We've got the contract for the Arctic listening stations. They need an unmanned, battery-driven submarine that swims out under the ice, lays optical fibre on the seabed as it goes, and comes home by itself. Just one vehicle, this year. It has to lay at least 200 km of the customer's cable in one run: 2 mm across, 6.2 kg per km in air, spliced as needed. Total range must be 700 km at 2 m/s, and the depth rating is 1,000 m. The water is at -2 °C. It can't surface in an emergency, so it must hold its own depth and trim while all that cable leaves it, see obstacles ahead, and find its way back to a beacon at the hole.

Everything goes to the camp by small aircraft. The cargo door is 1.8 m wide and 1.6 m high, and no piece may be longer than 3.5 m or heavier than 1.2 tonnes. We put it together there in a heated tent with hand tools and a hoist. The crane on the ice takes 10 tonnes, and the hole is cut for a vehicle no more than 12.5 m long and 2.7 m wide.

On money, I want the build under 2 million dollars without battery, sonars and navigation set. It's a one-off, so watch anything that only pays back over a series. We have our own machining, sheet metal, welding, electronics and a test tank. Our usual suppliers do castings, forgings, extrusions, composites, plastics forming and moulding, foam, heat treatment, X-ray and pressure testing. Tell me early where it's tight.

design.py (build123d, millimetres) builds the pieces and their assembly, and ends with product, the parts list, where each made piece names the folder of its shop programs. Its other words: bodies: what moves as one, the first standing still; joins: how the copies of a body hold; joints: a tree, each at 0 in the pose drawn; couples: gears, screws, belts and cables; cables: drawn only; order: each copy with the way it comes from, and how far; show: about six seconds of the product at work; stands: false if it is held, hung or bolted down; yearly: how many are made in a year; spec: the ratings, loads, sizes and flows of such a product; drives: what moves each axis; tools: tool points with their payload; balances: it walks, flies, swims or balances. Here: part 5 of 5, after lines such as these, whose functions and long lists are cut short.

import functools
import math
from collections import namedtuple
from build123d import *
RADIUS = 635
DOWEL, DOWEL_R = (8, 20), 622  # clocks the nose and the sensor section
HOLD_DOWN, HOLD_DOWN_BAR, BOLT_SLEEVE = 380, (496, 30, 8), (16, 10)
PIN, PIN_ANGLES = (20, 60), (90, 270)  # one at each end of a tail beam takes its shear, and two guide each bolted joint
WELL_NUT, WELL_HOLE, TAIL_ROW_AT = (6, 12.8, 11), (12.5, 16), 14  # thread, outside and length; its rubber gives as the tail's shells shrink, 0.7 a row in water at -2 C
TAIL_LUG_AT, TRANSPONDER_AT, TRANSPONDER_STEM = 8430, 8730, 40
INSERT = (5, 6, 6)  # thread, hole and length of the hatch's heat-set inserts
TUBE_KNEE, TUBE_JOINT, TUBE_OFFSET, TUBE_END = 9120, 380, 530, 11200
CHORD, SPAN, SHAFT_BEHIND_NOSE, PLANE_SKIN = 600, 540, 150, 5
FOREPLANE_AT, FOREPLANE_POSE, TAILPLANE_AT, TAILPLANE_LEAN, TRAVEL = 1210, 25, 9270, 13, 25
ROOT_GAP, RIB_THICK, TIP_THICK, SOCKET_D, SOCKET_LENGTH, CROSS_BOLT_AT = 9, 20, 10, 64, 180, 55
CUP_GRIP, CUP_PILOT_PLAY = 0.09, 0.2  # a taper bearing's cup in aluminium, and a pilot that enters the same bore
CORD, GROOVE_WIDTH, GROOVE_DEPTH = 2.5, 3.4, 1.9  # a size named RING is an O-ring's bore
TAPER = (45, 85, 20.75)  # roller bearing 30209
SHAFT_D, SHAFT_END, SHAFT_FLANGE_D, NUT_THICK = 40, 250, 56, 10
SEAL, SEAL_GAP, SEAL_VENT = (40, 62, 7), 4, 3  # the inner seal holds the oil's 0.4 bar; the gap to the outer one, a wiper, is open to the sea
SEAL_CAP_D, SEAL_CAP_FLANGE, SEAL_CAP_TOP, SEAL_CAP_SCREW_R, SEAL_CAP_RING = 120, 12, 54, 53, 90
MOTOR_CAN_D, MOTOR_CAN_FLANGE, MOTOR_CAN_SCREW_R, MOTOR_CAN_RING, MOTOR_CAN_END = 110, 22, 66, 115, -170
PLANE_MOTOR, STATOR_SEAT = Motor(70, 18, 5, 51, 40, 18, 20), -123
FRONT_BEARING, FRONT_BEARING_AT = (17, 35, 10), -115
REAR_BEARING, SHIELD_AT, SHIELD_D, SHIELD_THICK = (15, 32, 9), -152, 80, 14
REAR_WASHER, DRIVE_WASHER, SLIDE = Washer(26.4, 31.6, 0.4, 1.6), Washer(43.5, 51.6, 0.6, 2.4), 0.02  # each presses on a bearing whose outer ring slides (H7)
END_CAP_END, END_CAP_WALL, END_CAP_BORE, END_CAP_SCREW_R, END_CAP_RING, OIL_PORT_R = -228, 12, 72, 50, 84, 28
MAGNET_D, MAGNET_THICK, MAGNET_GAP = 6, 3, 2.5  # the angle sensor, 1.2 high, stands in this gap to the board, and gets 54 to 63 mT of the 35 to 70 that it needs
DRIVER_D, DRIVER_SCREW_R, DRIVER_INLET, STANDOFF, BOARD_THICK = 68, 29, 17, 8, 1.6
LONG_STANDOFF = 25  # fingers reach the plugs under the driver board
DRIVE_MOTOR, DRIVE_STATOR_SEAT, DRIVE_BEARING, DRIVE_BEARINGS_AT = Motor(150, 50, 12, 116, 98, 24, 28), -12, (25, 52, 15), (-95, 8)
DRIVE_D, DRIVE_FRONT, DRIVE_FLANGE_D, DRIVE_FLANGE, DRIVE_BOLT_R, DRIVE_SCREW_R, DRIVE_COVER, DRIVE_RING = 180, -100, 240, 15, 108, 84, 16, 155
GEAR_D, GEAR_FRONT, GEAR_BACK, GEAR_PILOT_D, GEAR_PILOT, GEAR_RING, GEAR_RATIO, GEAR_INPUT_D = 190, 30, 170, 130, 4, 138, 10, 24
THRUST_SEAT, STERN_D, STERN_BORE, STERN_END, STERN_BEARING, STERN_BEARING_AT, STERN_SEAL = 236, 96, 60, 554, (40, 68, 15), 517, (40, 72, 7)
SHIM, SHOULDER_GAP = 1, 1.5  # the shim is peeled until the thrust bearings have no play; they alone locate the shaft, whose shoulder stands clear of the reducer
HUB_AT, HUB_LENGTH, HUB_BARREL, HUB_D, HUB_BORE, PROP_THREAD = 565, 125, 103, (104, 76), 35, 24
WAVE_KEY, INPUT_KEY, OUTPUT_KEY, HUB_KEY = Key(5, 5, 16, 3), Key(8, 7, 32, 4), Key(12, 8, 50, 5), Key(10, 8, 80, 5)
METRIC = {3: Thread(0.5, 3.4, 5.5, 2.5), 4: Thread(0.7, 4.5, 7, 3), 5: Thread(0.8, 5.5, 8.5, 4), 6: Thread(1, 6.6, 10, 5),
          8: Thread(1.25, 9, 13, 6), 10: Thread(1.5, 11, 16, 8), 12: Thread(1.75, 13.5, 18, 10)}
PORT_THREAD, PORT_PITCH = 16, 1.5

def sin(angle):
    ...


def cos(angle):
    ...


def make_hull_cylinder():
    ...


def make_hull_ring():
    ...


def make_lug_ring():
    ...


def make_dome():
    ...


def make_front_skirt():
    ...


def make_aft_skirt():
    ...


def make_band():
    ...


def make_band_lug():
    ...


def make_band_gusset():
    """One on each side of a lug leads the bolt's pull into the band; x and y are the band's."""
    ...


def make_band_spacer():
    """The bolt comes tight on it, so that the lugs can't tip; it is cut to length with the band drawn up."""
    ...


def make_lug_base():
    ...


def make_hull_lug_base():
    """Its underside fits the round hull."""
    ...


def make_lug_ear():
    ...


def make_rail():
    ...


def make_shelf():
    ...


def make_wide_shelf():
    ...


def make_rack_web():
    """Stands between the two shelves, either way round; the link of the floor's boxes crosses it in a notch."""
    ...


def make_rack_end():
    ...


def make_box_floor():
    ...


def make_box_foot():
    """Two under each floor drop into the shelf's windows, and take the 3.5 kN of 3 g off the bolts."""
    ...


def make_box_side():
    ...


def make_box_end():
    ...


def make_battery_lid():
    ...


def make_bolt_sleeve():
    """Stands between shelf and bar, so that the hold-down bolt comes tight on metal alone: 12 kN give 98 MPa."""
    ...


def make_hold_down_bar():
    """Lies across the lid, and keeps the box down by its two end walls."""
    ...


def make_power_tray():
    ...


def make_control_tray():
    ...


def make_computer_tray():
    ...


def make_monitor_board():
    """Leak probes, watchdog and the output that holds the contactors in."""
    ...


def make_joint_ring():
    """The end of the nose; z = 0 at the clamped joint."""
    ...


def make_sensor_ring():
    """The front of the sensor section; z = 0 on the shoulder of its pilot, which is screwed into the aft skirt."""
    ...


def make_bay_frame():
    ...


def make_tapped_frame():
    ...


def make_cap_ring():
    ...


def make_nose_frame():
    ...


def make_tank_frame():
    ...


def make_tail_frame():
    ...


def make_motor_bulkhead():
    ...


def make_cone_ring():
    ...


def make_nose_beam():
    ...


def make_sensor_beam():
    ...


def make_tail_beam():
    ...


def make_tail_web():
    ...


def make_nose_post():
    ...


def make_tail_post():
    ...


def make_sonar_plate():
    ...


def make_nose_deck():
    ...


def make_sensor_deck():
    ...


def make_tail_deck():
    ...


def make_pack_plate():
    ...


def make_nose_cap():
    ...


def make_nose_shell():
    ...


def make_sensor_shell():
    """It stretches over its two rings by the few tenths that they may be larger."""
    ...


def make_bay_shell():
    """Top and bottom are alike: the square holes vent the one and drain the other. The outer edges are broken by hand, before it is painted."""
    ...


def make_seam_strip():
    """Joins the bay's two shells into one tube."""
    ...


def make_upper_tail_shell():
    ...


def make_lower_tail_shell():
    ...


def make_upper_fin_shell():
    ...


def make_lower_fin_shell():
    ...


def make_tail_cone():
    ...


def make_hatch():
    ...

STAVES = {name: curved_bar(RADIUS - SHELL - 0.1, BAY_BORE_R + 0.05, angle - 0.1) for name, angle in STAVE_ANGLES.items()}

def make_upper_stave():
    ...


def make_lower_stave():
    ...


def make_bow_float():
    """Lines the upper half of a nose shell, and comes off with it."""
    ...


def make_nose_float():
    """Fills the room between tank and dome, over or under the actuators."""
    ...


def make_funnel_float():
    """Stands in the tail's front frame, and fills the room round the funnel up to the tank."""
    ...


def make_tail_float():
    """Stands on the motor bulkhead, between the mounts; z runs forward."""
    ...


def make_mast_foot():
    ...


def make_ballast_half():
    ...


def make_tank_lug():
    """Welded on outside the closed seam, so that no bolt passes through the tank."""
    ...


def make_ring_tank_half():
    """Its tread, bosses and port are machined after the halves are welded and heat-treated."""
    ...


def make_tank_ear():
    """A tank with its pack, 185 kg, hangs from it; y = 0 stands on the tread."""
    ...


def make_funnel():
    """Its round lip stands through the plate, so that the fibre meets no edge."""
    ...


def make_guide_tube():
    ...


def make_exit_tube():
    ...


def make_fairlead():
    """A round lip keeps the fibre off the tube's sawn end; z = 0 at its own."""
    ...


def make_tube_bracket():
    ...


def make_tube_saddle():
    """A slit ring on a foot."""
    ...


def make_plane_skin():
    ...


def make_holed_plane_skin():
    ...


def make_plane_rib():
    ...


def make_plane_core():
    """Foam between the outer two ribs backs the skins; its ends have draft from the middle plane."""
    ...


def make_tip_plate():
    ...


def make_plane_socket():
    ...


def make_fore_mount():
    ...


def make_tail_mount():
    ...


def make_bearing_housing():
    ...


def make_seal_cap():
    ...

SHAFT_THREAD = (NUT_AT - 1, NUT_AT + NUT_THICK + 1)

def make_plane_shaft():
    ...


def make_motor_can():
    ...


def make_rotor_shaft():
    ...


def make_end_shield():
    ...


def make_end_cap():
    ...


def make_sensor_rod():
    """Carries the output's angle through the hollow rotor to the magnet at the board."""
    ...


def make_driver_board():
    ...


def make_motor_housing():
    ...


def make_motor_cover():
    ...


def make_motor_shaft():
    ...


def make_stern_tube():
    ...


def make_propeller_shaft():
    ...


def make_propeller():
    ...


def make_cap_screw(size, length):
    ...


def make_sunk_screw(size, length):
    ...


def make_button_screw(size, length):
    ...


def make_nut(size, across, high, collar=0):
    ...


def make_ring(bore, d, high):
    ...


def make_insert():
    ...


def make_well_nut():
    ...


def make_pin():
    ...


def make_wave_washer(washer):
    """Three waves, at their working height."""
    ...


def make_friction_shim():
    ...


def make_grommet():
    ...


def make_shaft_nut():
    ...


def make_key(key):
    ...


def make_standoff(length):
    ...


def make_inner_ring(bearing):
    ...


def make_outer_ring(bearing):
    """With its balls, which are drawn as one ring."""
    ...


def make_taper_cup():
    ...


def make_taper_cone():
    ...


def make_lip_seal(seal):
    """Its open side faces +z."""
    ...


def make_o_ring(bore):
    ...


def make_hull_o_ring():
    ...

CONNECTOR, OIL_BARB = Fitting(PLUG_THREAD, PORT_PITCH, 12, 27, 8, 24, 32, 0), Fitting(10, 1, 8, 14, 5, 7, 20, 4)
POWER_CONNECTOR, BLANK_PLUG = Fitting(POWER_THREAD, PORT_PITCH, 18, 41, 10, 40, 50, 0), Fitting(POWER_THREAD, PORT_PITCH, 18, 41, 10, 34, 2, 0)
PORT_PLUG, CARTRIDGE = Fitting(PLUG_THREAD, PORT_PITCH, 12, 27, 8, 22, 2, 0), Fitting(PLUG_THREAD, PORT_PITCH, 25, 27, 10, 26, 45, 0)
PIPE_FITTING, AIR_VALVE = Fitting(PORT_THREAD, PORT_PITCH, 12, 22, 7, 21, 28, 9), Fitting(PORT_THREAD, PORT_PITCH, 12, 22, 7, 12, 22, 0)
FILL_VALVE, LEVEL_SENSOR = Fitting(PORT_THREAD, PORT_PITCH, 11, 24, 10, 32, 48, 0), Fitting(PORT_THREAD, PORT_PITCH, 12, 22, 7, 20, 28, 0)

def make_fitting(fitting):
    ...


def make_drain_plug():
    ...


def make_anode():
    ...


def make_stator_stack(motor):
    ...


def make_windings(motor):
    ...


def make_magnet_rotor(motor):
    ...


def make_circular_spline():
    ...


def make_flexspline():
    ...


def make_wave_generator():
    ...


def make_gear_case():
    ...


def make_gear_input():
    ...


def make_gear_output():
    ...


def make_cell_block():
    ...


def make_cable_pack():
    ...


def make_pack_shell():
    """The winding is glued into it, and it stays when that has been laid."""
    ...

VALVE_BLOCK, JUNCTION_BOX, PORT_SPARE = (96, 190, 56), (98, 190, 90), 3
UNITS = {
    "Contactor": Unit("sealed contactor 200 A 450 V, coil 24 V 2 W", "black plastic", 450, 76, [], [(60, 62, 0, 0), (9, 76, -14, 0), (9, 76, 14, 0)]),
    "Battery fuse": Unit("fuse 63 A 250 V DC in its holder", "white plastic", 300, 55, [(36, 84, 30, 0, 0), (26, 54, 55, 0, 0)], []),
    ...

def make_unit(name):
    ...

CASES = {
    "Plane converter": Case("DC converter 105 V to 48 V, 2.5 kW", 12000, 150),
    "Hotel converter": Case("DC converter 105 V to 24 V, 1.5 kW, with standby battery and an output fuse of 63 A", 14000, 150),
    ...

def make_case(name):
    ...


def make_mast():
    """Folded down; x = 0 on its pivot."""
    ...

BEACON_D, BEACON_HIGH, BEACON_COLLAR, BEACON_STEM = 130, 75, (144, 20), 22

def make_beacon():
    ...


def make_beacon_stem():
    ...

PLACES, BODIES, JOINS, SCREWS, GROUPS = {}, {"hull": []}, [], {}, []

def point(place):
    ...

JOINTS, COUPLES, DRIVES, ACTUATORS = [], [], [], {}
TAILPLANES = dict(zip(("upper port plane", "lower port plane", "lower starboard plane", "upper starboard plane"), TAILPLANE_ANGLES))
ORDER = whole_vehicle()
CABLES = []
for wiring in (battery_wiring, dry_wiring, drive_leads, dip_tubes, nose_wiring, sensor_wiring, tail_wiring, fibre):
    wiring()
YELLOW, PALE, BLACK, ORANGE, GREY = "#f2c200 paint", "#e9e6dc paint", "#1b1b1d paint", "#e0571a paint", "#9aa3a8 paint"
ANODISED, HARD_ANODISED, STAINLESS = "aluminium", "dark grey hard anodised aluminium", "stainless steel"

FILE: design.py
MADE = {
    ("aluminium 7075-T6", YELLOW): ["Hull cylinder", "Hull ring", "Lug ring"],
    ("aluminium A356", YELLOW): ["Dome"],
    ("aluminium A356", "#6d716c paint"): ["Propeller"],
    ("aluminium A356", GREY): ["Ballast half", "Ring tank half"],
    ("aluminium 6061-T6", YELLOW): ["Front skirt", "Aft skirt"],
    ("aluminium 6061-T6", BLACK): ["Nose band lug", "Nose band gusset", "Joint ring", "Sensor ring", "Bay frame", "Tapped frame", "Sensor deck", "Sensor beam"],
    ("aluminium 6061-T6", PALE): ["Mast foot"],
    ("aluminium 6061-T6", GREY): ["Tank lug", "Tank ear"],
    ("aluminium 6063-T6", BLACK): ["Nose band"],
    ("aluminium 6063-T6", ANODISED): ["Rail", "Seam strip"],
    ("aluminium 5052-H32", YELLOW): ["Bay shell"],
    ("aluminium 6061-T6", ANODISED): [
        "Shelf", "Wide shelf", "Rack end", "Rack web", "Bolt sleeve", "Hold-down bar", "Power tray", "Control tray", "Computer tray", "Cap ring", "Nose frame", "Tank frame", "Tail frame", "Motor bulkhead",
        "Cone ring", "Nose beam", "Tail beam", "Tail web", "Nose post", "Tail post", "Sonar plate", "Nose deck", "Tail deck", "Pack plate", "Tube bracket",
        "Tube saddle", "Fore mount", "Tail mount", "Plane socket", "End shield"],
    ("aluminium 6061-T6", HARD_ANODISED): ["Bearing housing", "Seal cap", "Motor can", "End cap", "Motor housing", "Motor cover", "Stern tube", "Fairlead"],
    ("aluminium 6061-T6", ORANGE): ["Guide tube", "Exit tube"],
    ("stainless steel 316", YELLOW): ["Lug base", "Hull lug base", "Lug ear"],
    ("stainless steel 316", STAINLESS): ["Plane shaft", "Propeller shaft", "Sensor rod", "Band spacer"],
    ("alloy steel 42CrMo4", "steel"): ["Rotor shaft", "Motor shaft"],
    ("ASA", YELLOW): ["Nose shell", "Sensor shell", "Upper tail shell", "Lower tail shell", "Upper fin shell", "Lower fin shell", "Tail cone", "Hatch"],
    ("ASA", "#3a1512 plastic"): ["Nose cap"],
    ("ASA", PALE): ["Plane skin", "Holed plane skin"],
    ("ABS", "#d8d2b8 plastic"): ["Box floor", "Box foot", "Box side", "Box end", "Battery lid", "Plane rib"],
    ("ABS", "black plastic"): ["Tip plate"],
    ("foam", "#e8dcc0 plastic"): [*STAVES, "Bow float", "Nose float", "Funnel float", "Tail float", "Plane core"],
    ("acetal (POM)", "white plastic"): ["Funnel"],
    ("FR4", "green"): ["Driver board", "Monitor board"],
}


def folder(name):
    return name.lower().replace(" ", "_").replace("-", "_").replace("nose_band", "band")


def thread(d, pitch, start, end, male=True):
    return {"male": male, "d": d, "pitch": pitch, "from": [0, 0, start], "to": [0, 0, end]}


def bought(name, material, finish, grams, *threads):
    return {"bought": name, "material": material, "finish": finish, "grams": grams, **({"threads": list(threads)} if threads else {})}


def fitting(name, material, finish, grams, size):
    return bought(name, material, finish, grams, thread(size.d, size.pitch, -size.pitch, -size.stem))


def port_thread(fitted, size, place):
    return {"male": False, "d": size.d, "pitch": size.pitch, "from": list(place.position), "to": list((place * Pos(0, 0, -size.stem - PORT_SPARE)).position)}


def key_name(key):
    return f"parallel key DIN6885 A {key.wide} x {key.high} x {key.long}, steel C45"


# Stainless screws are A4-80, and the reducers' steel ones, which stand in oil, 12.9. Every screw is set with locking compound.
SCREW_KINDS = {"Screw": ("ISO4762", "stainless steel 316", STAINLESS), "Sunk screw": ("ISO10642", "stainless steel 316", YELLOW),
               "Button screw": ("ISO7380", "stainless steel 316", STAINLESS), "Steel screw": ("ISO4762", "alloy steel 42CrMo4", "blackened steel")}
PLANE_MOTOR_NAME = "frameless torque motor 70 x 18, bore 40, 48 V, 1.25 N m at 1.6 A, 4.3 A peak, Hall sensors"
DRIVE_MOTOR_NAME = "frameless brushless motor 150 x 50, bore 98, 15 N m, 4.5 kW at 105 V and 3000 rpm, Hall sensors, thermal protector"
WAVE_NAME, TAPER_NAME = "strain wave reducer, cup component set 32, 160 to 1, 137 N m", "taper roller bearing 30209, 45 x 85 x 20.75"
GEAR_NAME, BEACON_NAME = "planetary reducer 10 to 1, 400 N m, hollow input 24 and output 40", "emergency acoustic transponder 11 kHz, with its own battery"
PACK_NAME = "glued pack of 20 km of 2 mm optical fibre cable, polyester jacket, in its flanged shell"
PIECES = {name: {"folder": folder(name), "material": material, "finish": finish} for (material, finish), names in MADE.items() for name in names}
PIECES["Sensor shell"]["inside"] = BLACK
PIECES["Plane shaft"]["threads"] = [thread(TAPER[0], 1.5, *SHAFT_THREAD)]
PIECES.update({name: {"bought": f"{SCREW_KINDS[kind][0]} M{size}x{length}", "material": SCREW_KINDS[kind][1], "finish": SCREW_KINDS[kind][2]} for name, (kind, size, length) in SCREWS.items()})
PIECES.update({name: bought(unit.bought, "aluminium 6061-T6", unit.finish, unit.grams, *(port_thread(*port) for port in unit.ports))
               for name, unit in UNITS.items()})
PIECES.update({name: bought(case.bought, "aluminium 6061-T6", "#4a5560 paint", case.grams) for name, case in CASES.items()})
PIECES.update({f"{name} {ring} ring": {"bought": f"BEARING {number}"} for name, number in (("Front bearing", 6003), ("Rear bearing", 6002), ("Motor bearing", 6205)) for ring in ("outer", "inner")})
PIECES.update({f"O-ring {bore}": {"bought": f"ORING {bore}x{CORD}", "material": "rubber NBR"} for bore in (SEAL_CAP_RING, MOTOR_CAN_RING, END_CAP_RING, DRIVE_RING, GEAR_RING)})
PIECES.update({
    "Lock nut M12": {"bought": "ISO7040 M12", "material": "stainless steel 316", "finish": STAINLESS},
    "Insert": {"bought": f"INSERT M{INSERT[0]}x{INSERT[2]}", "material": "stainless steel 316", "finish": STAINLESS},
    "Washer M8": {"bought": "ISO7089 M8", "material": "stainless steel 316", "finish": STAINLESS},
    "Shim": bought("laminated peel shim 77 x 85 x 1", "stainless steel 304", STAINLESS, 8),
    "Grommet": bought("rubber sleeve grommet 46 x 50 x 30", "rubber", "black rubber", 11),
    "Propeller nut": {"bought": "ISO7040 M24", "material": "stainless steel 316", "finish": STAINLESS},
    "Propeller washer": {"bought": "ISO7089 M24", "material": "stainless steel 316", "finish": STAINLESS},
    "Dowel": {"bought": f"ISO2338 {DOWEL[0]}x{DOWEL[1]}", "material": "stainless steel 316", "finish": STAINLESS},
    "Shear pin": {"bought": f"ISO2338 {PIN[0]}x{PIN[1]}", "material": "stainless steel 316", "finish": STAINLESS},
    "Well nut": bought("rubber well nut M6, 12.8 x 11, without flange", "rubber CR", "black rubber", 3, thread(WELL_NUT[0], METRIC[6].pitch, 0, -WELL_NUT[2], False)),
    "Friction shim": bought("diamond-coated friction shim 26 x 52 x 0.2, 8 holes", "spring steel", "nickel", 2.2),
    "Rear wave washer": bought("wave spring washer for bearing 6201, 31.6 x 26.4 x 0.4, 50 N", "spring steel", "bright steel", 0.744) | {"flexible": True},
    "Drive wave washer": bought("wave spring washer for bearing 6205, 51.6 x 43.5 x 0.6, 100 N", "spring steel", "bright steel", 2.85) | {"flexible": True},
    "Hold-down bolt": bought(f"battery hold-down bolt, socket head, 8 x {HOLD_DOWN}", "stainless steel 316", STAINLESS, 156, thread(8, METRIC[8].pitch, 30 - HOLD_DOWN, -HOLD_DOWN)),
    "Sensor magnet": bought(f"diametrically magnetised disc magnet {MAGNET_D} x {MAGNET_THICK}, N42, for angle sensors", "neodymium", "nickel", 0.64),
    "Shaft nut": bought("bearing lock nut KM9, M45x1.5, with locking insert", "steel C45", "steel", 120, thread(TAPER[0], 1.5, 0, NUT_THICK, False)),
    "Beacon nut": bought("hex lock nut M40x1.5, 46 across flats, 5 high", "brass", "nickel", 26.5, thread(TRANSPONDER_STEM, 1.5, 0, 5, False)),
    "Standoff": bought("threaded brass spacer M3, 8 long, with stud", "brass", "brass", 1.78, thread(3, 0.5, -0.75, -6), thread(3, 0.5, STANDOFF, 2, False)),
    "Long standoff": bought("threaded brass spacer M3, 25 long, with stud", "brass", "brass", 5.5, thread(3, 0.5, -0.75, -6), thread(3, 0.5, LONG_STANDOFF, LONG_STANDOFF - 6, False)),
    "Wave key": bought(key_name(WAVE_KEY), "steel C45", "bright steel", 3),
    "Input key": bought(key_name(INPUT_KEY), "steel C45", "bright steel", 13),
    "Output key": bought(key_name(OUTPUT_KEY), "steel C45", "bright steel", 36),
    "Hub key": bought(key_name(HUB_KEY).replace("steel C45", "stainless steel 316"), "stainless steel 316", STAINLESS, 50),
    "Taper bearing outer ring": bought(TAPER_NAME, "bearing steel 100Cr6", "ground steel", 158),
    "Taper bearing inner ring": bought(TAPER_NAME, "bearing steel 100Cr6", "ground steel", 322),
    "Stern bearing outer ring": bought("deep groove ball bearing 6008, 40 x 68 x 15", "bearing steel 100Cr6", "ground steel", 125),
    "Stern bearing inner ring": bought("deep groove ball bearing 6008, 40 x 68 x 15", "bearing steel 100Cr6", "ground steel", 65),
    "Shaft seal": bought("rotary shaft seal 40 x 62 x 7, type A, nbr, stainless spring", "rubber", "black rubber", 27),
    "Stern seal": bought("rotary shaft seal 40 x 72 x 7, type A, nbr, stainless spring", "rubber", "black rubber", 38),
    "Hull O-ring": bought("O-ring 1200 x 7, NBR 80", "rubber NBR", "black rubber", 185),  # drawn stretched by 1.6%, and squeezed 19% when fitted
    "Wet connector": fitting("wet-mate bulkhead connector M20x1.5 with its plug, 3 pins of 60 A and 12 of 10 A, 600 V, 700 bar, with face O-ring", "stainless steel 316", "black rubber", 160, CONNECTOR),
    "Power connector": fitting("wet-mate bulkhead connector M32x1.5 with its plug, 3 pins of 150 A and 8 of 2 A, 600 V, 700 bar, with face O-ring", "stainless steel 316", "black rubber", 480, POWER_CONNECTOR),
    "Blank plug": fitting("blanking plug M32x1.5, 700 bar, with face O-ring", "stainless steel 316", STAINLESS, 240, BLANK_PLUG),
    "Fibre connector": fitting("single-mode optical bulkhead connector M20x1.5 with its plug, 700 bar, with face O-ring", "stainless steel 316", "black rubber", 160, CONNECTOR),
    "Vacuum port": fitting("twin-passage vacuum and purge port M20x1.5 with relief valve and cap, 700 bar, with face O-ring", "stainless steel 316", STAINLESS, 160, CONNECTOR),
    "Port plug": fitting("blanking plug M20x1.5, 700 bar, with face O-ring", "stainless steel 316", STAINLESS, 76, PORT_PLUG),
    "Counterbalance valve": fitting("seawater counterbalance cartridge M20x1.5, 15 l a minute, 120 bar, opens 5 bar over its pilot", "stainless steel 316", STAINLESS, 260, CARTRIDGE),
    "Pressure switch": fitting("absolute pressure switch M20x1.5, 24 V 2 A, opens at 25 bar, for 1000 m", "stainless steel 316", STAINLESS, 220, CARTRIDGE),
    "Oil barb": fitting("hose barb fitting M10x1, hose 6 mm, straight, with sealing ring", "stainless steel 316", STAINLESS, 13.8, OIL_BARB),
    # The next six seal on machined faces, as ISO 9974-2 type E.
    "Pipe fitting": fitting("compression fitting M16x1.5 for tube 12, 400 bar, with captive face seal", "stainless steel 316", STAINLESS, 85, PIPE_FITTING),
    "Air valve": fitting("air charging valve M16x1.5 with sealing cap, 350 bar, with captive face seal", "stainless steel 316", STAINLESS, 60, AIR_VALVE),
    "Fill valve": fitting("solenoid fill valve M16x1.5, 24 V 4 W, normally closed, 120 bar, with metering orifice and captive face seal", "stainless steel 316", STAINLESS, 280, FILL_VALVE),
    "Level sensor": fitting("tank level sensor M16x1.5, 24 V 1 W, 120 bar, with captive face seal", "stainless steel 316", STAINLESS, 110, LEVEL_SENSOR),
    "Drain plug": bought("drain plug M16x1.5 with a long head and captive face seal", "stainless steel 316", STAINLESS, 125, thread(PORT_THREAD, PORT_PITCH, -PORT_PITCH, -11)),
    "Drain valve": bought("drain and evacuation valve M16x1.5 with a long head, shut against 120 bar, relieving outward at 0.5 bar, with captive face seal",
                          "stainless steel 316", STAINLESS, 125, thread(PORT_THREAD, PORT_PITCH, -PORT_PITCH, -11)),
    "Anode": bought("zinc hull anode 120 x 80 x 35", "zinc", "dark grey zinc", 2100),
    "Plane motor stator": bought(PLANE_MOTOR_NAME, "laminated silicon steel", "steel", 160.6),
    "Plane motor windings": bought(PLANE_MOTOR_NAME, "copper, potted", "copper", 113),
    "Plane motor rotor": bought(PLANE_MOTOR_NAME, "steel ring with neodymium magnets", "nickel", 112.5),
    "Drive motor stator": bought(DRIVE_MOTOR_NAME, "laminated silicon steel", "steel", 1900),
    "Drive motor windings": bought(DRIVE_MOTOR_NAME, "copper, potted", "copper", 1150),
    "Drive motor rotor": bought(DRIVE_MOTOR_NAME, "steel ring with neodymium magnets", "nickel", 1100),
    "Circular spline": bought(WAVE_NAME, "cast iron", "grey steel", 445),
    "Flexspline": bought(WAVE_NAME, "alloy steel", "bright steel", 178),
    "Wave generator": bought(WAVE_NAME, "bearing steel", "bright steel", 267),
    "Reducer case": bought(GEAR_NAME, "steel", "#3a3d42 paint", 15000),
    "Reducer input": bought(GEAR_NAME, "alloy steel", "bright steel", 520),
    "Reducer output": bought(GEAR_NAME, "alloy steel", "bright steel", 1900),
    "Cell block": bought("silver-zinc battery of 14 cells, 21 V 860 Ah, with a fuse 100 A 250 V DC and two keyed touch-proof sockets", "ABS", "#b9c4c9 plastic", 110000),
    "Cable pack": bought(PACK_NAME, "PET", "#2d63b0 plastic", 123800),  # 129 kg with its shell, and 60 in water; the jacket is an elastomer
    "Pack shell": bought(PACK_NAME, "fibreglass", "#c9c6a4 plastic", 5200),
    "Radio mast": bought("folding radio mast with antenna, 930 long", "fibreglass", "#26282b paint", 3800),
    "Beacon": bought(BEACON_NAME, "rubber", "black rubber", 3400),
    "Beacon stem": bought(BEACON_NAME, "stainless steel 316", STAINLESS, 1900, thread(TRANSPONDER_STEM, 1.5, -1.5, -BEACON_STEM)),
})

if __name__ == "__main__":
    assembly = Compound(children=[
        *[place * make_hull_cylinder() for place in PLACES["Hull cylinder"]],  # Hull cylinder
        *[place * make_rail() for place in PLACES["Rail"]],  # Rail
        *[place * make_cap_screw(10, 35) for place in PLACES["Screw M10x35"]],  # Screw M10x35
        *[place * make_shelf() for place in PLACES["Shelf"]],  # Shelf
        *[place * make_rack_web() for place in PLACES["Rack web"]],  # Rack web
        *[place * make_sunk_screw(6, 25) for place in PLACES["Sunk screw M6x25"]],  # Sunk screw M6x25
        *[place * make_rack_end() for place in PLACES["Rack end"]],  # Rack end
        *[place * make_cap_screw(6, 20) for place in PLACES["Screw M6x20"]],  # Screw M6x20
        *[place * make_box_floor() for place in PLACES["Box floor"]],  # Box floor
        *[place * make_box_foot() for place in PLACES["Box foot"]],  # Box foot
        *[place * make_box_side() for place in PLACES["Box side"]],  # Box side
        *[place * make_box_end() for place in PLACES["Box end"]],  # Box end
        *[place * make_bolt_sleeve() for place in PLACES["Bolt sleeve"]],  # Bolt sleeve
        *[place * make_cell_block() for place in PLACES["Cell block"]],  # Cell block
        *[place * make_battery_lid() for place in PLACES["Battery lid"]],  # Battery lid
        *[place * make_hold_down_bar() for place in PLACES["Hold-down bar"]],  # Hold-down bar
        *[place * make_cap_screw(8, HOLD_DOWN) for place in PLACES["Hold-down bolt"]],  # Hold-down bolt
        *[place * make_wide_shelf() for place in PLACES["Wide shelf"]],  # Wide shelf
        *[place * make_unit("Hydrogen getter") for place in PLACES["Hydrogen getter"]],  # Hydrogen getter
        *[place * make_cap_screw(8, 25) for place in PLACES["Screw M8x25"]],  # Screw M8x25
        *[place * make_dome() for place in PLACES["Dome"]],  # Dome
        *[place * make_front_skirt() for place in PLACES["Front skirt"]],  # Front skirt
        *[place * make_sunk_screw(12, 40) for place in PLACES["Sunk screw M12x40"]],  # Sunk screw M12x40
        *[place * make_fitting(BLANK_PLUG) for place in PLACES["Blank plug"]],  # Blank plug
        *[place * make_ring(0, *DOWEL) for place in PLACES["Dowel"]],  # Dowel
        *[place * make_fitting(CONNECTOR) for place in PLACES["Wet connector"]],  # Wet connector
        *[place * make_fitting(CONNECTOR) for place in PLACES["Vacuum port"]],  # Vacuum port
        *[place * make_fitting(PORT_PLUG) for place in PLACES["Port plug"]],  # Port plug
        *[place * make_anode() for place in PLACES["Anode"]],  # Anode
        *[place * make_cap_screw(12, 30) for place in PLACES["Screw M12x30"]],  # Screw M12x30
        *[place * make_hull_o_ring() for place in PLACES["Hull O-ring"]],  # Hull O-ring
        *[place * make_sunk_screw(12, 35) for place in PLACES["Sunk screw M12x35"]],  # Sunk screw M12x35
        *[place * make_lug_ring() for place in PLACES["Lug ring"]],  # Lug ring
        *[place * make_power_tray() for place in PLACES["Power tray"]],  # Power tray
        *[place * make_unit("Contactor") for place in PLACES["Contactor"]],  # Contactor
        *[place * make_cap_screw(8, 14) for place in PLACES["Screw M8x14"]],  # Screw M8x14
        *[place * make_unit("Battery fuse") for place in PLACES["Battery fuse"]],  # Battery fuse
        *[place * make_cap_screw(8, 20) for place in PLACES["Screw M8x20"]],  # Screw M8x20
        *[place * make_hull_ring() for place in PLACES["Hull ring"]],  # Hull ring
        *[place * make_case("Plane converter") for place in PLACES["Plane converter"]],  # Plane converter
        *[place * make_control_tray() for place in PLACES["Control tray"]],  # Control tray
        *[place * make_unit("Breaker row") for place in PLACES["Breaker row"]],  # Breaker row
        *[place * make_unit("Terminal row") for place in PLACES["Terminal row"]],  # Terminal row
        *[place * make_unit("Hydrogen sensor") for place in PLACES["Hydrogen sensor"]],  # Hydrogen sensor
        *[place * make_unit("Insulation monitor") for place in PLACES["Insulation monitor"]],  # Insulation monitor
        *[place * make_standoff(STANDOFF) for place in PLACES["Standoff"]],  # Standoff
        *[place * make_monitor_board() for place in PLACES["Monitor board"]],  # Monitor board
        *[place * make_cap_screw(3, 6) for place in PLACES["Screw M3x6"]],  # Screw M3x6
        *[place * make_case("Hotel converter") for place in PLACES["Hotel converter"]],  # Hotel converter
        *[place * make_case("Telemetry case") for place in PLACES["Telemetry case"]],  # Telemetry case

        *[place * make_computer_tray() for place in PLACES["Computer tray"]],  # Computer tray
        *[place * make_unit("Computer") for place in PLACES["Computer"]],  # Computer
        *[place * make_unit("Fuse row") for place in PLACES["Fuse row"]],  # Fuse row
        *[place * make_case("Sonar processor") for place in PLACES["Sonar processor"]],  # Sonar processor
        *[place * make_case("Pump controller") for place in PLACES["Pump controller"]],  # Pump controller
        *[place * make_case("Motor controller") for place in PLACES["Motor controller"]],  # Motor controller
        *[place * make_unit("Inertial unit") for place in PLACES["Inertial unit"]],  # Inertial unit
        *[place * make_aft_skirt() for place in PLACES["Aft skirt"]],  # Aft skirt
        *[place * make_fitting(POWER_CONNECTOR) for place in PLACES["Power connector"]],  # Power connector
        *[place * make_fitting(CONNECTOR) for place in PLACES["Fibre connector"]],  # Fibre connector
        *[place * make_hull_lug_base() for place in PLACES["Hull lug base"]],  # Hull lug base
        *[place * make_lug_base() for place in PLACES["Lug base"]],  # Lug base
        *[place * make_lug_ear() for place in PLACES["Lug ear"]],  # Lug ear
        *[place * make_nose_frame() for place in PLACES["Nose frame"]],  # Nose frame
        *[place * make_nose_beam() for place in PLACES["Nose beam"]],  # Nose beam
        *[place * make_fore_mount() for place in PLACES["Fore mount"]],  # Fore mount
        *[place * make_ballast_half() for place in PLACES["Ballast half"]],  # Ballast half
        *[place * make_tank_lug() for place in PLACES["Tank lug"]],  # Tank lug
        *[place * make_fitting(AIR_VALVE) for place in PLACES["Air valve"]],  # Air valve
        *[place * make_fitting(PIPE_FITTING) for place in PLACES["Pipe fitting"]],  # Pipe fitting
        *[place * make_fitting(LEVEL_SENSOR) for place in PLACES["Level sensor"]],  # Level sensor
        *[place * make_nose_post() for place in PLACES["Nose post"]],  # Nose post
        *[place * make_cap_screw(10, 90) for place in PLACES["Screw M10x90"]],  # Screw M10x90
        *[place * make_nose_deck() for place in PLACES["Nose deck"]],  # Nose deck
        *[place * make_unit("Ballast pump") for place in PLACES["Ballast pump"]],  # Ballast pump
        *[place * make_unit("Valve block") for place in PLACES["Valve block"]],  # Valve block
        *[place * make_fitting(CARTRIDGE) for place in PLACES["Counterbalance valve"]],  # Counterbalance valve
        *[place * make_fitting(CARTRIDGE) for place in PLACES["Pressure switch"]],  # Pressure switch
        *[place * make_unit("Compensator") for place in PLACES["Compensator"]],  # Compensator
        *[place * make_unit("Homing receiver") for place in PLACES["Homing receiver"]],  # Homing receiver
        *[place * make_cap_screw(10, 30) for place in PLACES["Screw M10x30"]],  # Screw M10x30
        *[place * make_joint_ring() for place in PLACES["Joint ring"]],  # Joint ring
        *[place * make_nose_float() for place in PLACES["Nose float"]],  # Nose float
        *[place * make_bearing_housing() for place in PLACES["Bearing housing"]],  # Bearing housing
        *[place * make_taper_cup() for place in PLACES["Taper bearing outer ring"]],  # Taper bearing outer ring
        *[place * make_taper_cone() for place in PLACES["Taper bearing inner ring"]],  # Taper bearing inner ring
        *[place * make_plane_shaft() for place in PLACES["Plane shaft"]],  # Plane shaft
        *[place * make_shaft_nut() for place in PLACES["Shaft nut"]],  # Shaft nut
        *[place * make_o_ring(SEAL_CAP_RING) for place in PLACES["O-ring 90"]],  # O-ring 90
        *[place * make_seal_cap() for place in PLACES["Seal cap"]],  # Seal cap
        *[place * make_lip_seal(SEAL) for place in PLACES["Shaft seal"]],  # Shaft seal
        *[place * make_cap_screw(5, 20) for place in PLACES["Screw M5x20"]],  # Screw M5x20
        *[place * make_sensor_rod() for place in PLACES["Sensor rod"]],  # Sensor rod
        *[place * make_friction_shim() for place in PLACES["Friction shim"]],  # Friction shim
        *[place * make_flexspline() for place in PLACES["Flexspline"]],  # Flexspline
        *[place * make_cap_screw(5, 16) for place in PLACES["Steel screw M5x16"]],  # Steel screw M5x16
        *[place * make_circular_spline() for place in PLACES["Circular spline"]],  # Circular spline
        *[place * make_cap_screw(5, 25) for place in PLACES["Steel screw M5x25"]],  # Steel screw M5x25
        *[place * make_o_ring(MOTOR_CAN_RING) for place in PLACES["O-ring 115"]],  # O-ring 115
        *[place * make_motor_can() for place in PLACES["Motor can"]],  # Motor can
        *[place * make_outer_ring(FRONT_BEARING) for place in PLACES["Front bearing outer ring"]],  # Front bearing outer ring
        *[place * make_inner_ring(FRONT_BEARING) for place in PLACES["Front bearing inner ring"]],  # Front bearing inner ring
        *[place * make_stator_stack(PLANE_MOTOR) for place in PLACES["Plane motor stator"]],  # Plane motor stator
        *[place * make_windings(PLANE_MOTOR) for place in PLACES["Plane motor windings"]],  # Plane motor windings
        *[place * make_rotor_shaft() for place in PLACES["Rotor shaft"]],  # Rotor shaft
        *[place * make_magnet_rotor(PLANE_MOTOR) for place in PLACES["Plane motor rotor"]],  # Plane motor rotor
        *[place * make_key(WAVE_KEY) for place in PLACES["Wave key"]],  # Wave key
        *[place * make_wave_generator() for place in PLACES["Wave generator"]],  # Wave generator
        *[place * make_end_shield() for place in PLACES["End shield"]],  # End shield
        *[place * make_wave_washer(REAR_WASHER) for place in PLACES["Rear wave washer"]],  # Rear wave washer
        *[place * make_standoff(LONG_STANDOFF) for place in PLACES["Long standoff"]],  # Long standoff
        *[place * make_outer_ring(REAR_BEARING) for place in PLACES["Rear bearing outer ring"]],  # Rear bearing outer ring
        *[place * make_inner_ring(REAR_BEARING) for place in PLACES["Rear bearing inner ring"]],  # Rear bearing inner ring
        *[place * make_cap_screw(5, 30) for place in PLACES["Screw M5x30"]],  # Screw M5x30
        *[place * make_ring(0, MAGNET_D, MAGNET_THICK) for place in PLACES["Sensor magnet"]],  # Sensor magnet
        *[place * make_driver_board() for place in PLACES["Driver board"]],  # Driver board
        *[place * make_o_ring(END_CAP_RING) for place in PLACES["O-ring 84"]],  # O-ring 84
        *[place * make_end_cap() for place in PLACES["End cap"]],  # End cap
        *[place * make_cap_screw(5, 70) for place in PLACES["Screw M5x70"]],  # Screw M5x70
        *[place * make_fitting(OIL_BARB) for place in PLACES["Oil barb"]],  # Oil barb
        *[place * make_cap_screw(8, 30) for place in PLACES["Screw M8x30"]],  # Screw M8x30
        *[place * make_cap_ring() for place in PLACES["Cap ring"]],  # Cap ring
        *[place * make_sonar_plate() for place in PLACES["Sonar plate"]],  # Sonar plate
        *[place * make_unit("Obstacle sonar") for place in PLACES["Obstacle sonar"]],  # Obstacle sonar
        *[place * make_nose_shell() for place in PLACES["Nose shell"]],  # Nose shell
        *[place * make_bow_float() for place in PLACES["Bow float"]],  # Bow float
        *[place * make_sunk_screw(6, 16) for place in PLACES["Sunk screw M6x16"]],  # Sunk screw M6x16
        *[place * make_nose_cap() for place in PLACES["Nose cap"]],  # Nose cap
        *[place * make_band() for place in PLACES["Nose band"]],  # Nose band
        *[place * make_band_lug() for place in PLACES["Nose band lug"]],  # Nose band lug
        *[place * make_band_gusset() for place in PLACES["Nose band gusset"]],  # Nose band gusset
        *[place * make_band_spacer() for place in PLACES["Band spacer"]],  # Band spacer
        *[place * make_cap_screw(12, 160) for place in PLACES["Screw M12x160"]],  # Screw M12x160
        *[place * make_nut(12, 18, 10.8, 3.6) for place in PLACES["Lock nut M12"]],  # Lock nut M12
        *[place * make_tapped_frame() for place in PLACES["Tapped frame"]],  # Tapped frame
        *[place * make_grommet() for place in PLACES["Grommet"]],  # Grommet
        *[place * make_well_nut() for place in PLACES["Well nut"]],  # Well nut
        *[place * make_pin() for place in PLACES["Shear pin"]],  # Shear pin
        *[place * make_sensor_deck() for place in PLACES["Sensor deck"]],  # Sensor deck
        *[place * make_unit("Doppler sonar") for place in PLACES["Doppler sonar"]],  # Doppler sonar
        *[place * make_unit("Tracking transponder") for place in PLACES["Tracking transponder"]],  # Tracking transponder
        *[place * make_unit("Modem transducer") for place in PLACES["Modem transducer"]],  # Modem transducer
        *[place * make_unit("Depth sensor") for place in PLACES["Depth sensor"]],  # Depth sensor
        *[place * make_unit("Umbilical socket") for place in PLACES["Umbilical socket"]],  # Umbilical socket
        *[place * make_unit("Enable plug") for place in PLACES["Enable plug"]],  # Enable plug
        *[place * make_unit("Junction box") for place in PLACES["Junction box"]],  # Junction box
        *[place * make_sensor_beam() for place in PLACES["Sensor beam"]],  # Sensor beam
        *[place * make_sensor_shell() for place in PLACES["Sensor shell"]],  # Sensor shell
        *[place * make_mast_foot() for place in PLACES["Mast foot"]],  # Mast foot
        *[place * make_cap_screw(10, 60) for place in PLACES["Screw M10x60"]],  # Screw M10x60
        *[place * make_sensor_ring() for place in PLACES["Sensor ring"]],  # Sensor ring
        *[place * make_bay_frame() for place in PLACES["Bay frame"]],  # Bay frame
        *[place * make_pack_plate() for place in PLACES["Pack plate"]],  # Pack plate
        *[place * make_cap_screw(12, 55) for place in PLACES["Screw M12x55"]],  # Screw M12x55
        *[place * make_bay_shell() for place in PLACES["Bay shell"]],  # Bay shell
        *[place * make_lower_stave() for place in PLACES["Lower stave"]],  # Lower stave
        *[place * make_seam_strip() for place in PLACES["Seam strip"]],  # Seam strip
        *[place * make_sunk_screw(8, 20) for place in PLACES["Sunk screw M8x20"]],  # Sunk screw M8x20
        *[place * make_funnel() for place in PLACES["Funnel"]],  # Funnel
        *[place * make_ring(8.4, 16, 1.6) for place in PLACES["Washer M8"]],  # Washer M8
        *[place * make_tail_frame() for place in PLACES["Tail frame"]],  # Tail frame
        *[place * make_tail_mount() for place in PLACES["Tail mount"]],  # Tail mount
        *[place * make_motor_bulkhead() for place in PLACES["Motor bulkhead"]],  # Motor bulkhead
        *[place * make_tube_bracket() for place in PLACES["Tube bracket"]],  # Tube bracket
        *[place * make_motor_housing() for place in PLACES["Motor housing"]],  # Motor housing
        *[place * make_outer_ring(DRIVE_BEARING) for place in PLACES["Motor bearing outer ring"]],  # Motor bearing outer ring
        *[place * make_inner_ring(DRIVE_BEARING) for place in PLACES["Motor bearing inner ring"]],  # Motor bearing inner ring
        *[place * make_stator_stack(DRIVE_MOTOR) for place in PLACES["Drive motor stator"]],  # Drive motor stator
        *[place * make_windings(DRIVE_MOTOR) for place in PLACES["Drive motor windings"]],  # Drive motor windings
        *[place * make_motor_shaft() for place in PLACES["Motor shaft"]],  # Motor shaft
        *[place * make_magnet_rotor(DRIVE_MOTOR) for place in PLACES["Drive motor rotor"]],  # Drive motor rotor
        *[place * make_o_ring(DRIVE_RING) for place in PLACES["O-ring 155"]],  # O-ring 155
        *[place * make_motor_cover() for place in PLACES["Motor cover"]],  # Motor cover
        *[place * make_wave_washer(DRIVE_WASHER) for place in PLACES["Drive wave washer"]],  # Drive wave washer
        *[place * make_cap_screw(5, 25) for place in PLACES["Screw M5x25"]],  # Screw M5x25
        *[place * make_key(INPUT_KEY) for place in PLACES["Input key"]],  # Input key
        *[place * make_o_ring(GEAR_RING) for place in PLACES["O-ring 138"]],  # O-ring 138
        *[place * make_gear_case() for place in PLACES["Reducer case"]],  # Reducer case
        *[place * make_gear_input() for place in PLACES["Reducer input"]],  # Reducer input
        *[place * make_gear_output() for place in PLACES["Reducer output"]],  # Reducer output
        *[place * make_stern_tube() for place in PLACES["Stern tube"]],  # Stern tube
        *[place * make_propeller_shaft() for place in PLACES["Propeller shaft"]],  # Propeller shaft
        *[place * make_key(OUTPUT_KEY) for place in PLACES["Output key"]],  # Output key
        *[place * make_outer_ring(STERN_BEARING) for place in PLACES["Stern bearing outer ring"]],  # Stern bearing outer ring
        *[place * make_inner_ring(STERN_BEARING) for place in PLACES["Stern bearing inner ring"]],  # Stern bearing inner ring
        *[place * make_lip_seal(STERN_SEAL) for place in PLACES["Stern seal"]],  # Stern seal
        *[place * make_ring(77, TAPER[1] - CUP_PILOT_PLAY, SHIM) for place in PLACES["Shim"]],  # Shim
        *[place * make_cap_screw(8, 170) for place in PLACES["Screw M8x170"]],  # Screw M8x170
        *[place * make_guide_tube() for place in PLACES["Guide tube"]],  # Guide tube
        *[place * make_tube_saddle() for place in PLACES["Tube saddle"]],  # Tube saddle
        *[place * make_tail_float() for place in PLACES["Tail float"]],  # Tail float
        *[place * make_tail_deck() for place in PLACES["Tail deck"]],  # Tail deck
        *[place * make_tank_frame() for place in PLACES["Tank frame"]],  # Tank frame
        *[place * make_tail_beam() for place in PLACES["Tail beam"]],  # Tail beam
        *[place * make_tail_web() for place in PLACES["Tail web"]],  # Tail web
        *[place * make_tail_post() for place in PLACES["Tail post"]],  # Tail post
        *[place * make_funnel_float() for place in PLACES["Funnel float"]],  # Funnel float
        *[place * make_cap_screw(10, 70) for place in PLACES["Screw M10x70"]],  # Screw M10x70
        *[place * make_upper_tail_shell() for place in PLACES["Upper tail shell"]],  # Upper tail shell
        *[place * make_beacon_stem() for place in PLACES["Beacon stem"]],  # Beacon stem
        *[place * make_beacon() for place in PLACES["Beacon"]],  # Beacon
        *[place * make_nut(TRANSPONDER_STEM, 46, 5) for place in PLACES["Beacon nut"]],  # Beacon nut
        *[place * make_lower_tail_shell() for place in PLACES["Lower tail shell"]],  # Lower tail shell
        *[place * make_upper_fin_shell() for place in PLACES["Upper fin shell"]],  # Upper fin shell
        *[place * make_insert() for place in PLACES["Insert"]],  # Insert
        *[place * make_exit_tube() for place in PLACES["Exit tube"]],  # Exit tube
        *[place * make_fairlead() for place in PLACES["Fairlead"]],  # Fairlead
        *[place * make_lower_fin_shell() for place in PLACES["Lower fin shell"]],  # Lower fin shell
        *[place * make_hatch() for place in PLACES["Hatch"]],  # Hatch
        *[place * make_button_screw(5, 10) for place in PLACES["Button screw M5x10"]],  # Button screw M5x10
        *[place * make_tail_cone() for place in PLACES["Tail cone"]],  # Tail cone
        *[place * make_cone_ring() for place in PLACES["Cone ring"]],  # Cone ring
        *[place * make_cap_screw(10, 50) for place in PLACES["Screw M10x50"]],  # Screw M10x50
        *[place * make_ring_tank_half() for place in PLACES["Ring tank half"]],  # Ring tank half
        *[place * make_tank_ear() for place in PLACES["Tank ear"]],  # Tank ear
        *[place * make_fitting(FILL_VALVE) for place in PLACES["Fill valve"]],  # Fill valve
        *[place * make_drain_plug() for place in PLACES["Drain plug"]],  # Drain plug
        *[place * make_drain_plug() for place in PLACES["Drain valve"]],  # Drain valve
        *[place * make_cable_pack() for place in PLACES["Cable pack"]],  # Cable pack
        *[place * make_pack_shell() for place in PLACES["Pack shell"]],  # Pack shell
        *[place * make_upper_stave() for place in PLACES["Upper stave"]],  # Upper stave
        *[place * make_mast() for place in PLACES["Radio mast"]],  # Radio mast
        *[place * make_cap_screw(12, 80) for place in PLACES["Screw M12x80"]],  # Screw M12x80
        *[place * make_plane_socket() for place in PLACES["Plane socket"]],  # Plane socket
        *[place * make_plane_rib() for place in PLACES["Plane rib"]],  # Plane rib
        *[place * make_holed_plane_skin() for place in PLACES["Holed plane skin"]],  # Holed plane skin
        *[place * make_plane_core() for place in PLACES["Plane core"]],  # Plane core
        *[place * make_plane_skin() for place in PLACES["Plane skin"]],  # Plane skin
        *[place * make_tip_plate() for place in PLACES["Tip plate"]],  # Tip plate
        *[place * make_key(HUB_KEY) for place in PLACES["Hub key"]],  # Hub key
        *[place * make_propeller() for place in PLACES["Propeller"]],  # Propeller
        *[place * make_ring(25, 44, 4) for place in PLACES["Propeller washer"]],  # Propeller washer
        *[place * make_nut(PROP_THREAD, 36, 21.5, 7.2) for place in PLACES["Propeller nut"]],  # Propeller nut
    ])

FORE = ("port foreplane", "starboard foreplane")
product = {
    "name": "Cable-laying autonomous underwater vehicle",
    "yearly": 1,
    "pieces": PIECES,
    "bodies": BODIES,
    "joins": JOINS,
    "joints": JOINTS,
    "couples": COUPLES,
    # A plane asks 100 N m at most. The propeller gives 600 N at 300 rpm against 430 N of drag at 2 m/s; 361 kWh last about 860 km.
    "drives": DRIVES,
    "tools": [{"on": "Fairlead-1", "at": point(Pos(0, TUBE_OFFSET, TUBE_END)), "payload_kg": 2}],
    # It swims. With syntactic foam it weighs 8970 kg, and is neutral and level with 67 kg in the bow tank and 84 in the tail's; its weight acts 22 mm under its lift.
    "balances": True,
    "stands": False,  # ashore it lies in cradles, or hangs from its two lugs with 54 and 34 kN
    # Rails
    #   105 V (130 V charged), 60 A a string, unearthed and watched by the insulation monitor: four strings of five boxes, each box with a fuse of
    #     its own and touch-proof plugs, each string through its fuse and contactor to the terminal row, and on to the two-pole breakers.
    #     The drive contactor lies between the terminal row and the breakers of all that moves:
    #       breaker -> motor controller (48 A at 4.5 kW, held to 60) -> aft dome's power connector -> along the bay -> propeller motor (150 A peak
    #       in the phases), with its Hall sensors in the same cable;
    #       breaker -> pump controller (25 A a pump) -> both domes -> the two pumps; its 24 V outputs, limited to 2 A -> valve blocks with their
    #       pressure switches, level sensors and the chain of fill valves;
    #       breaker -> plane converter.
    #     Ahead of it: breaker -> hotel converter, and breaker -> shore contactor -> aft dome -> umbilical socket; only the shore's pilot feeds that coil,
    #     so the socket is dead at sea.
    #   48 V, 52 A: plane converter -> 10 mm2 -> fuse row, where RS-485 from the computer joins; 6 A each -> front dome -> a foreplane;
    #     20 A -> 2.5 mm2 -> aft dome -> tail junction box, 6 A an outlet -> four tail planes.
    #     In each actuator: connector -> driver board (5 A fuse) -> windings (4.3 A peak) and Hall sensors; the board reads the output's magnet,
    #     and stops the motor if that angle and the count of the Hall sensors differ.
    #   24 V, 62 A: hotel converter -> 10 mm2 -> fuse row -> 1.5 mm2; 10 A -> computer (fans, inertial unit, insulation monitor); 10 A -> sonar processor
    #     (obstacle sonar, homing receiver, Doppler sonar); 16 A -> telemetry set (fibre); 2 A -> 0.5 mm2 -> monitor board (leak probes, hydrogen sensor).
    #     Modem, transponder, depth sensor and mast hang on the sensor deck's junction box.
    #   Start and stop: the hotel converter's standby battery feeds the coils of the drive contactor and the strings' four through the enable plug and the
    #     monitor board's watchdog; either drops all five. The shore's pilot can hold the strings' four for a charge, but never the drives'. No axis has a brake.
    # Gas: the hull is filled with nitrogen, and the getter binds the cells' hydrogen without oxygen: 2800 l, against 2400 on the longest run; it is changed with the cells' service.
    #   For a charge, and before the hull is opened, nitrogen goes in at the aft dome's port, through the purge tube to the front, and out at that port's second passage.
    # Water: sea -> strainer -> reversing block -> pump -> counterbalance valve -> block -> pipe -> dip tube, or back the same way; with the coils off the tank is shut.
    #   The counterbalance valve is piloted by the pump's inlet and opens only 5 bar above it, so the sea can't push through the pump, which meters 10 l a minute at any depth.
    #   Empty, a ballast tank is charged with air to 2 bar absolute: that feeds the pump, and rises to 4 bar half full. At 25 bar, 174 l, the pressure switch drops the filling coils.
    #   Its air valve lets it down before its plug is opened.
    #   A ring tank is evacuated to 0.05 bar through its drain valve. It takes in 60 kg through its metering valve as its pack runs out, at any depth, and then has 0.5 bar absolute;
    #   should more leak in, the drain valve relieves it on the way up. It is lifted out and drained on the bench.
    # Oil: a compensator each in nose, sensor section and tail keeps actuators, drive and junction boxes 0.4 bar above the sea; each is evacuated and filled through its barb.
    "cables": CABLES,
    "order": ORDER,
    "show": [
        {"move": {"propeller": 540, FORE[0]: 2 * TRAVEL, FORE[1]: -2 * TRAVEL, **{name: TRAVEL * math.copysign(1, sin(a)) for name, a in TAILPLANES.items()}}, "seconds": 2, "steady": True},
        {"move": {"propeller": 1080, FORE[0]: TRAVEL, FORE[1]: -TRAVEL, **{name: TRAVEL * math.copysign(1, cos(a)) for name, a in TAILPLANES.items()}}, "seconds": 2, "steady": True},
        {"move": {"propeller": 1620, FORE[0]: 0, FORE[1]: 0, **{name: 0 for name in TAILPLANES}}, "seconds": 2, "steady": True},
    ],
    "spec": {"size": [TUBE_END, 2 * (RADIUS + ROOT_GAP + SPAN), None], "grams": 8600000, "volts": 105, "watts": 4500},
}
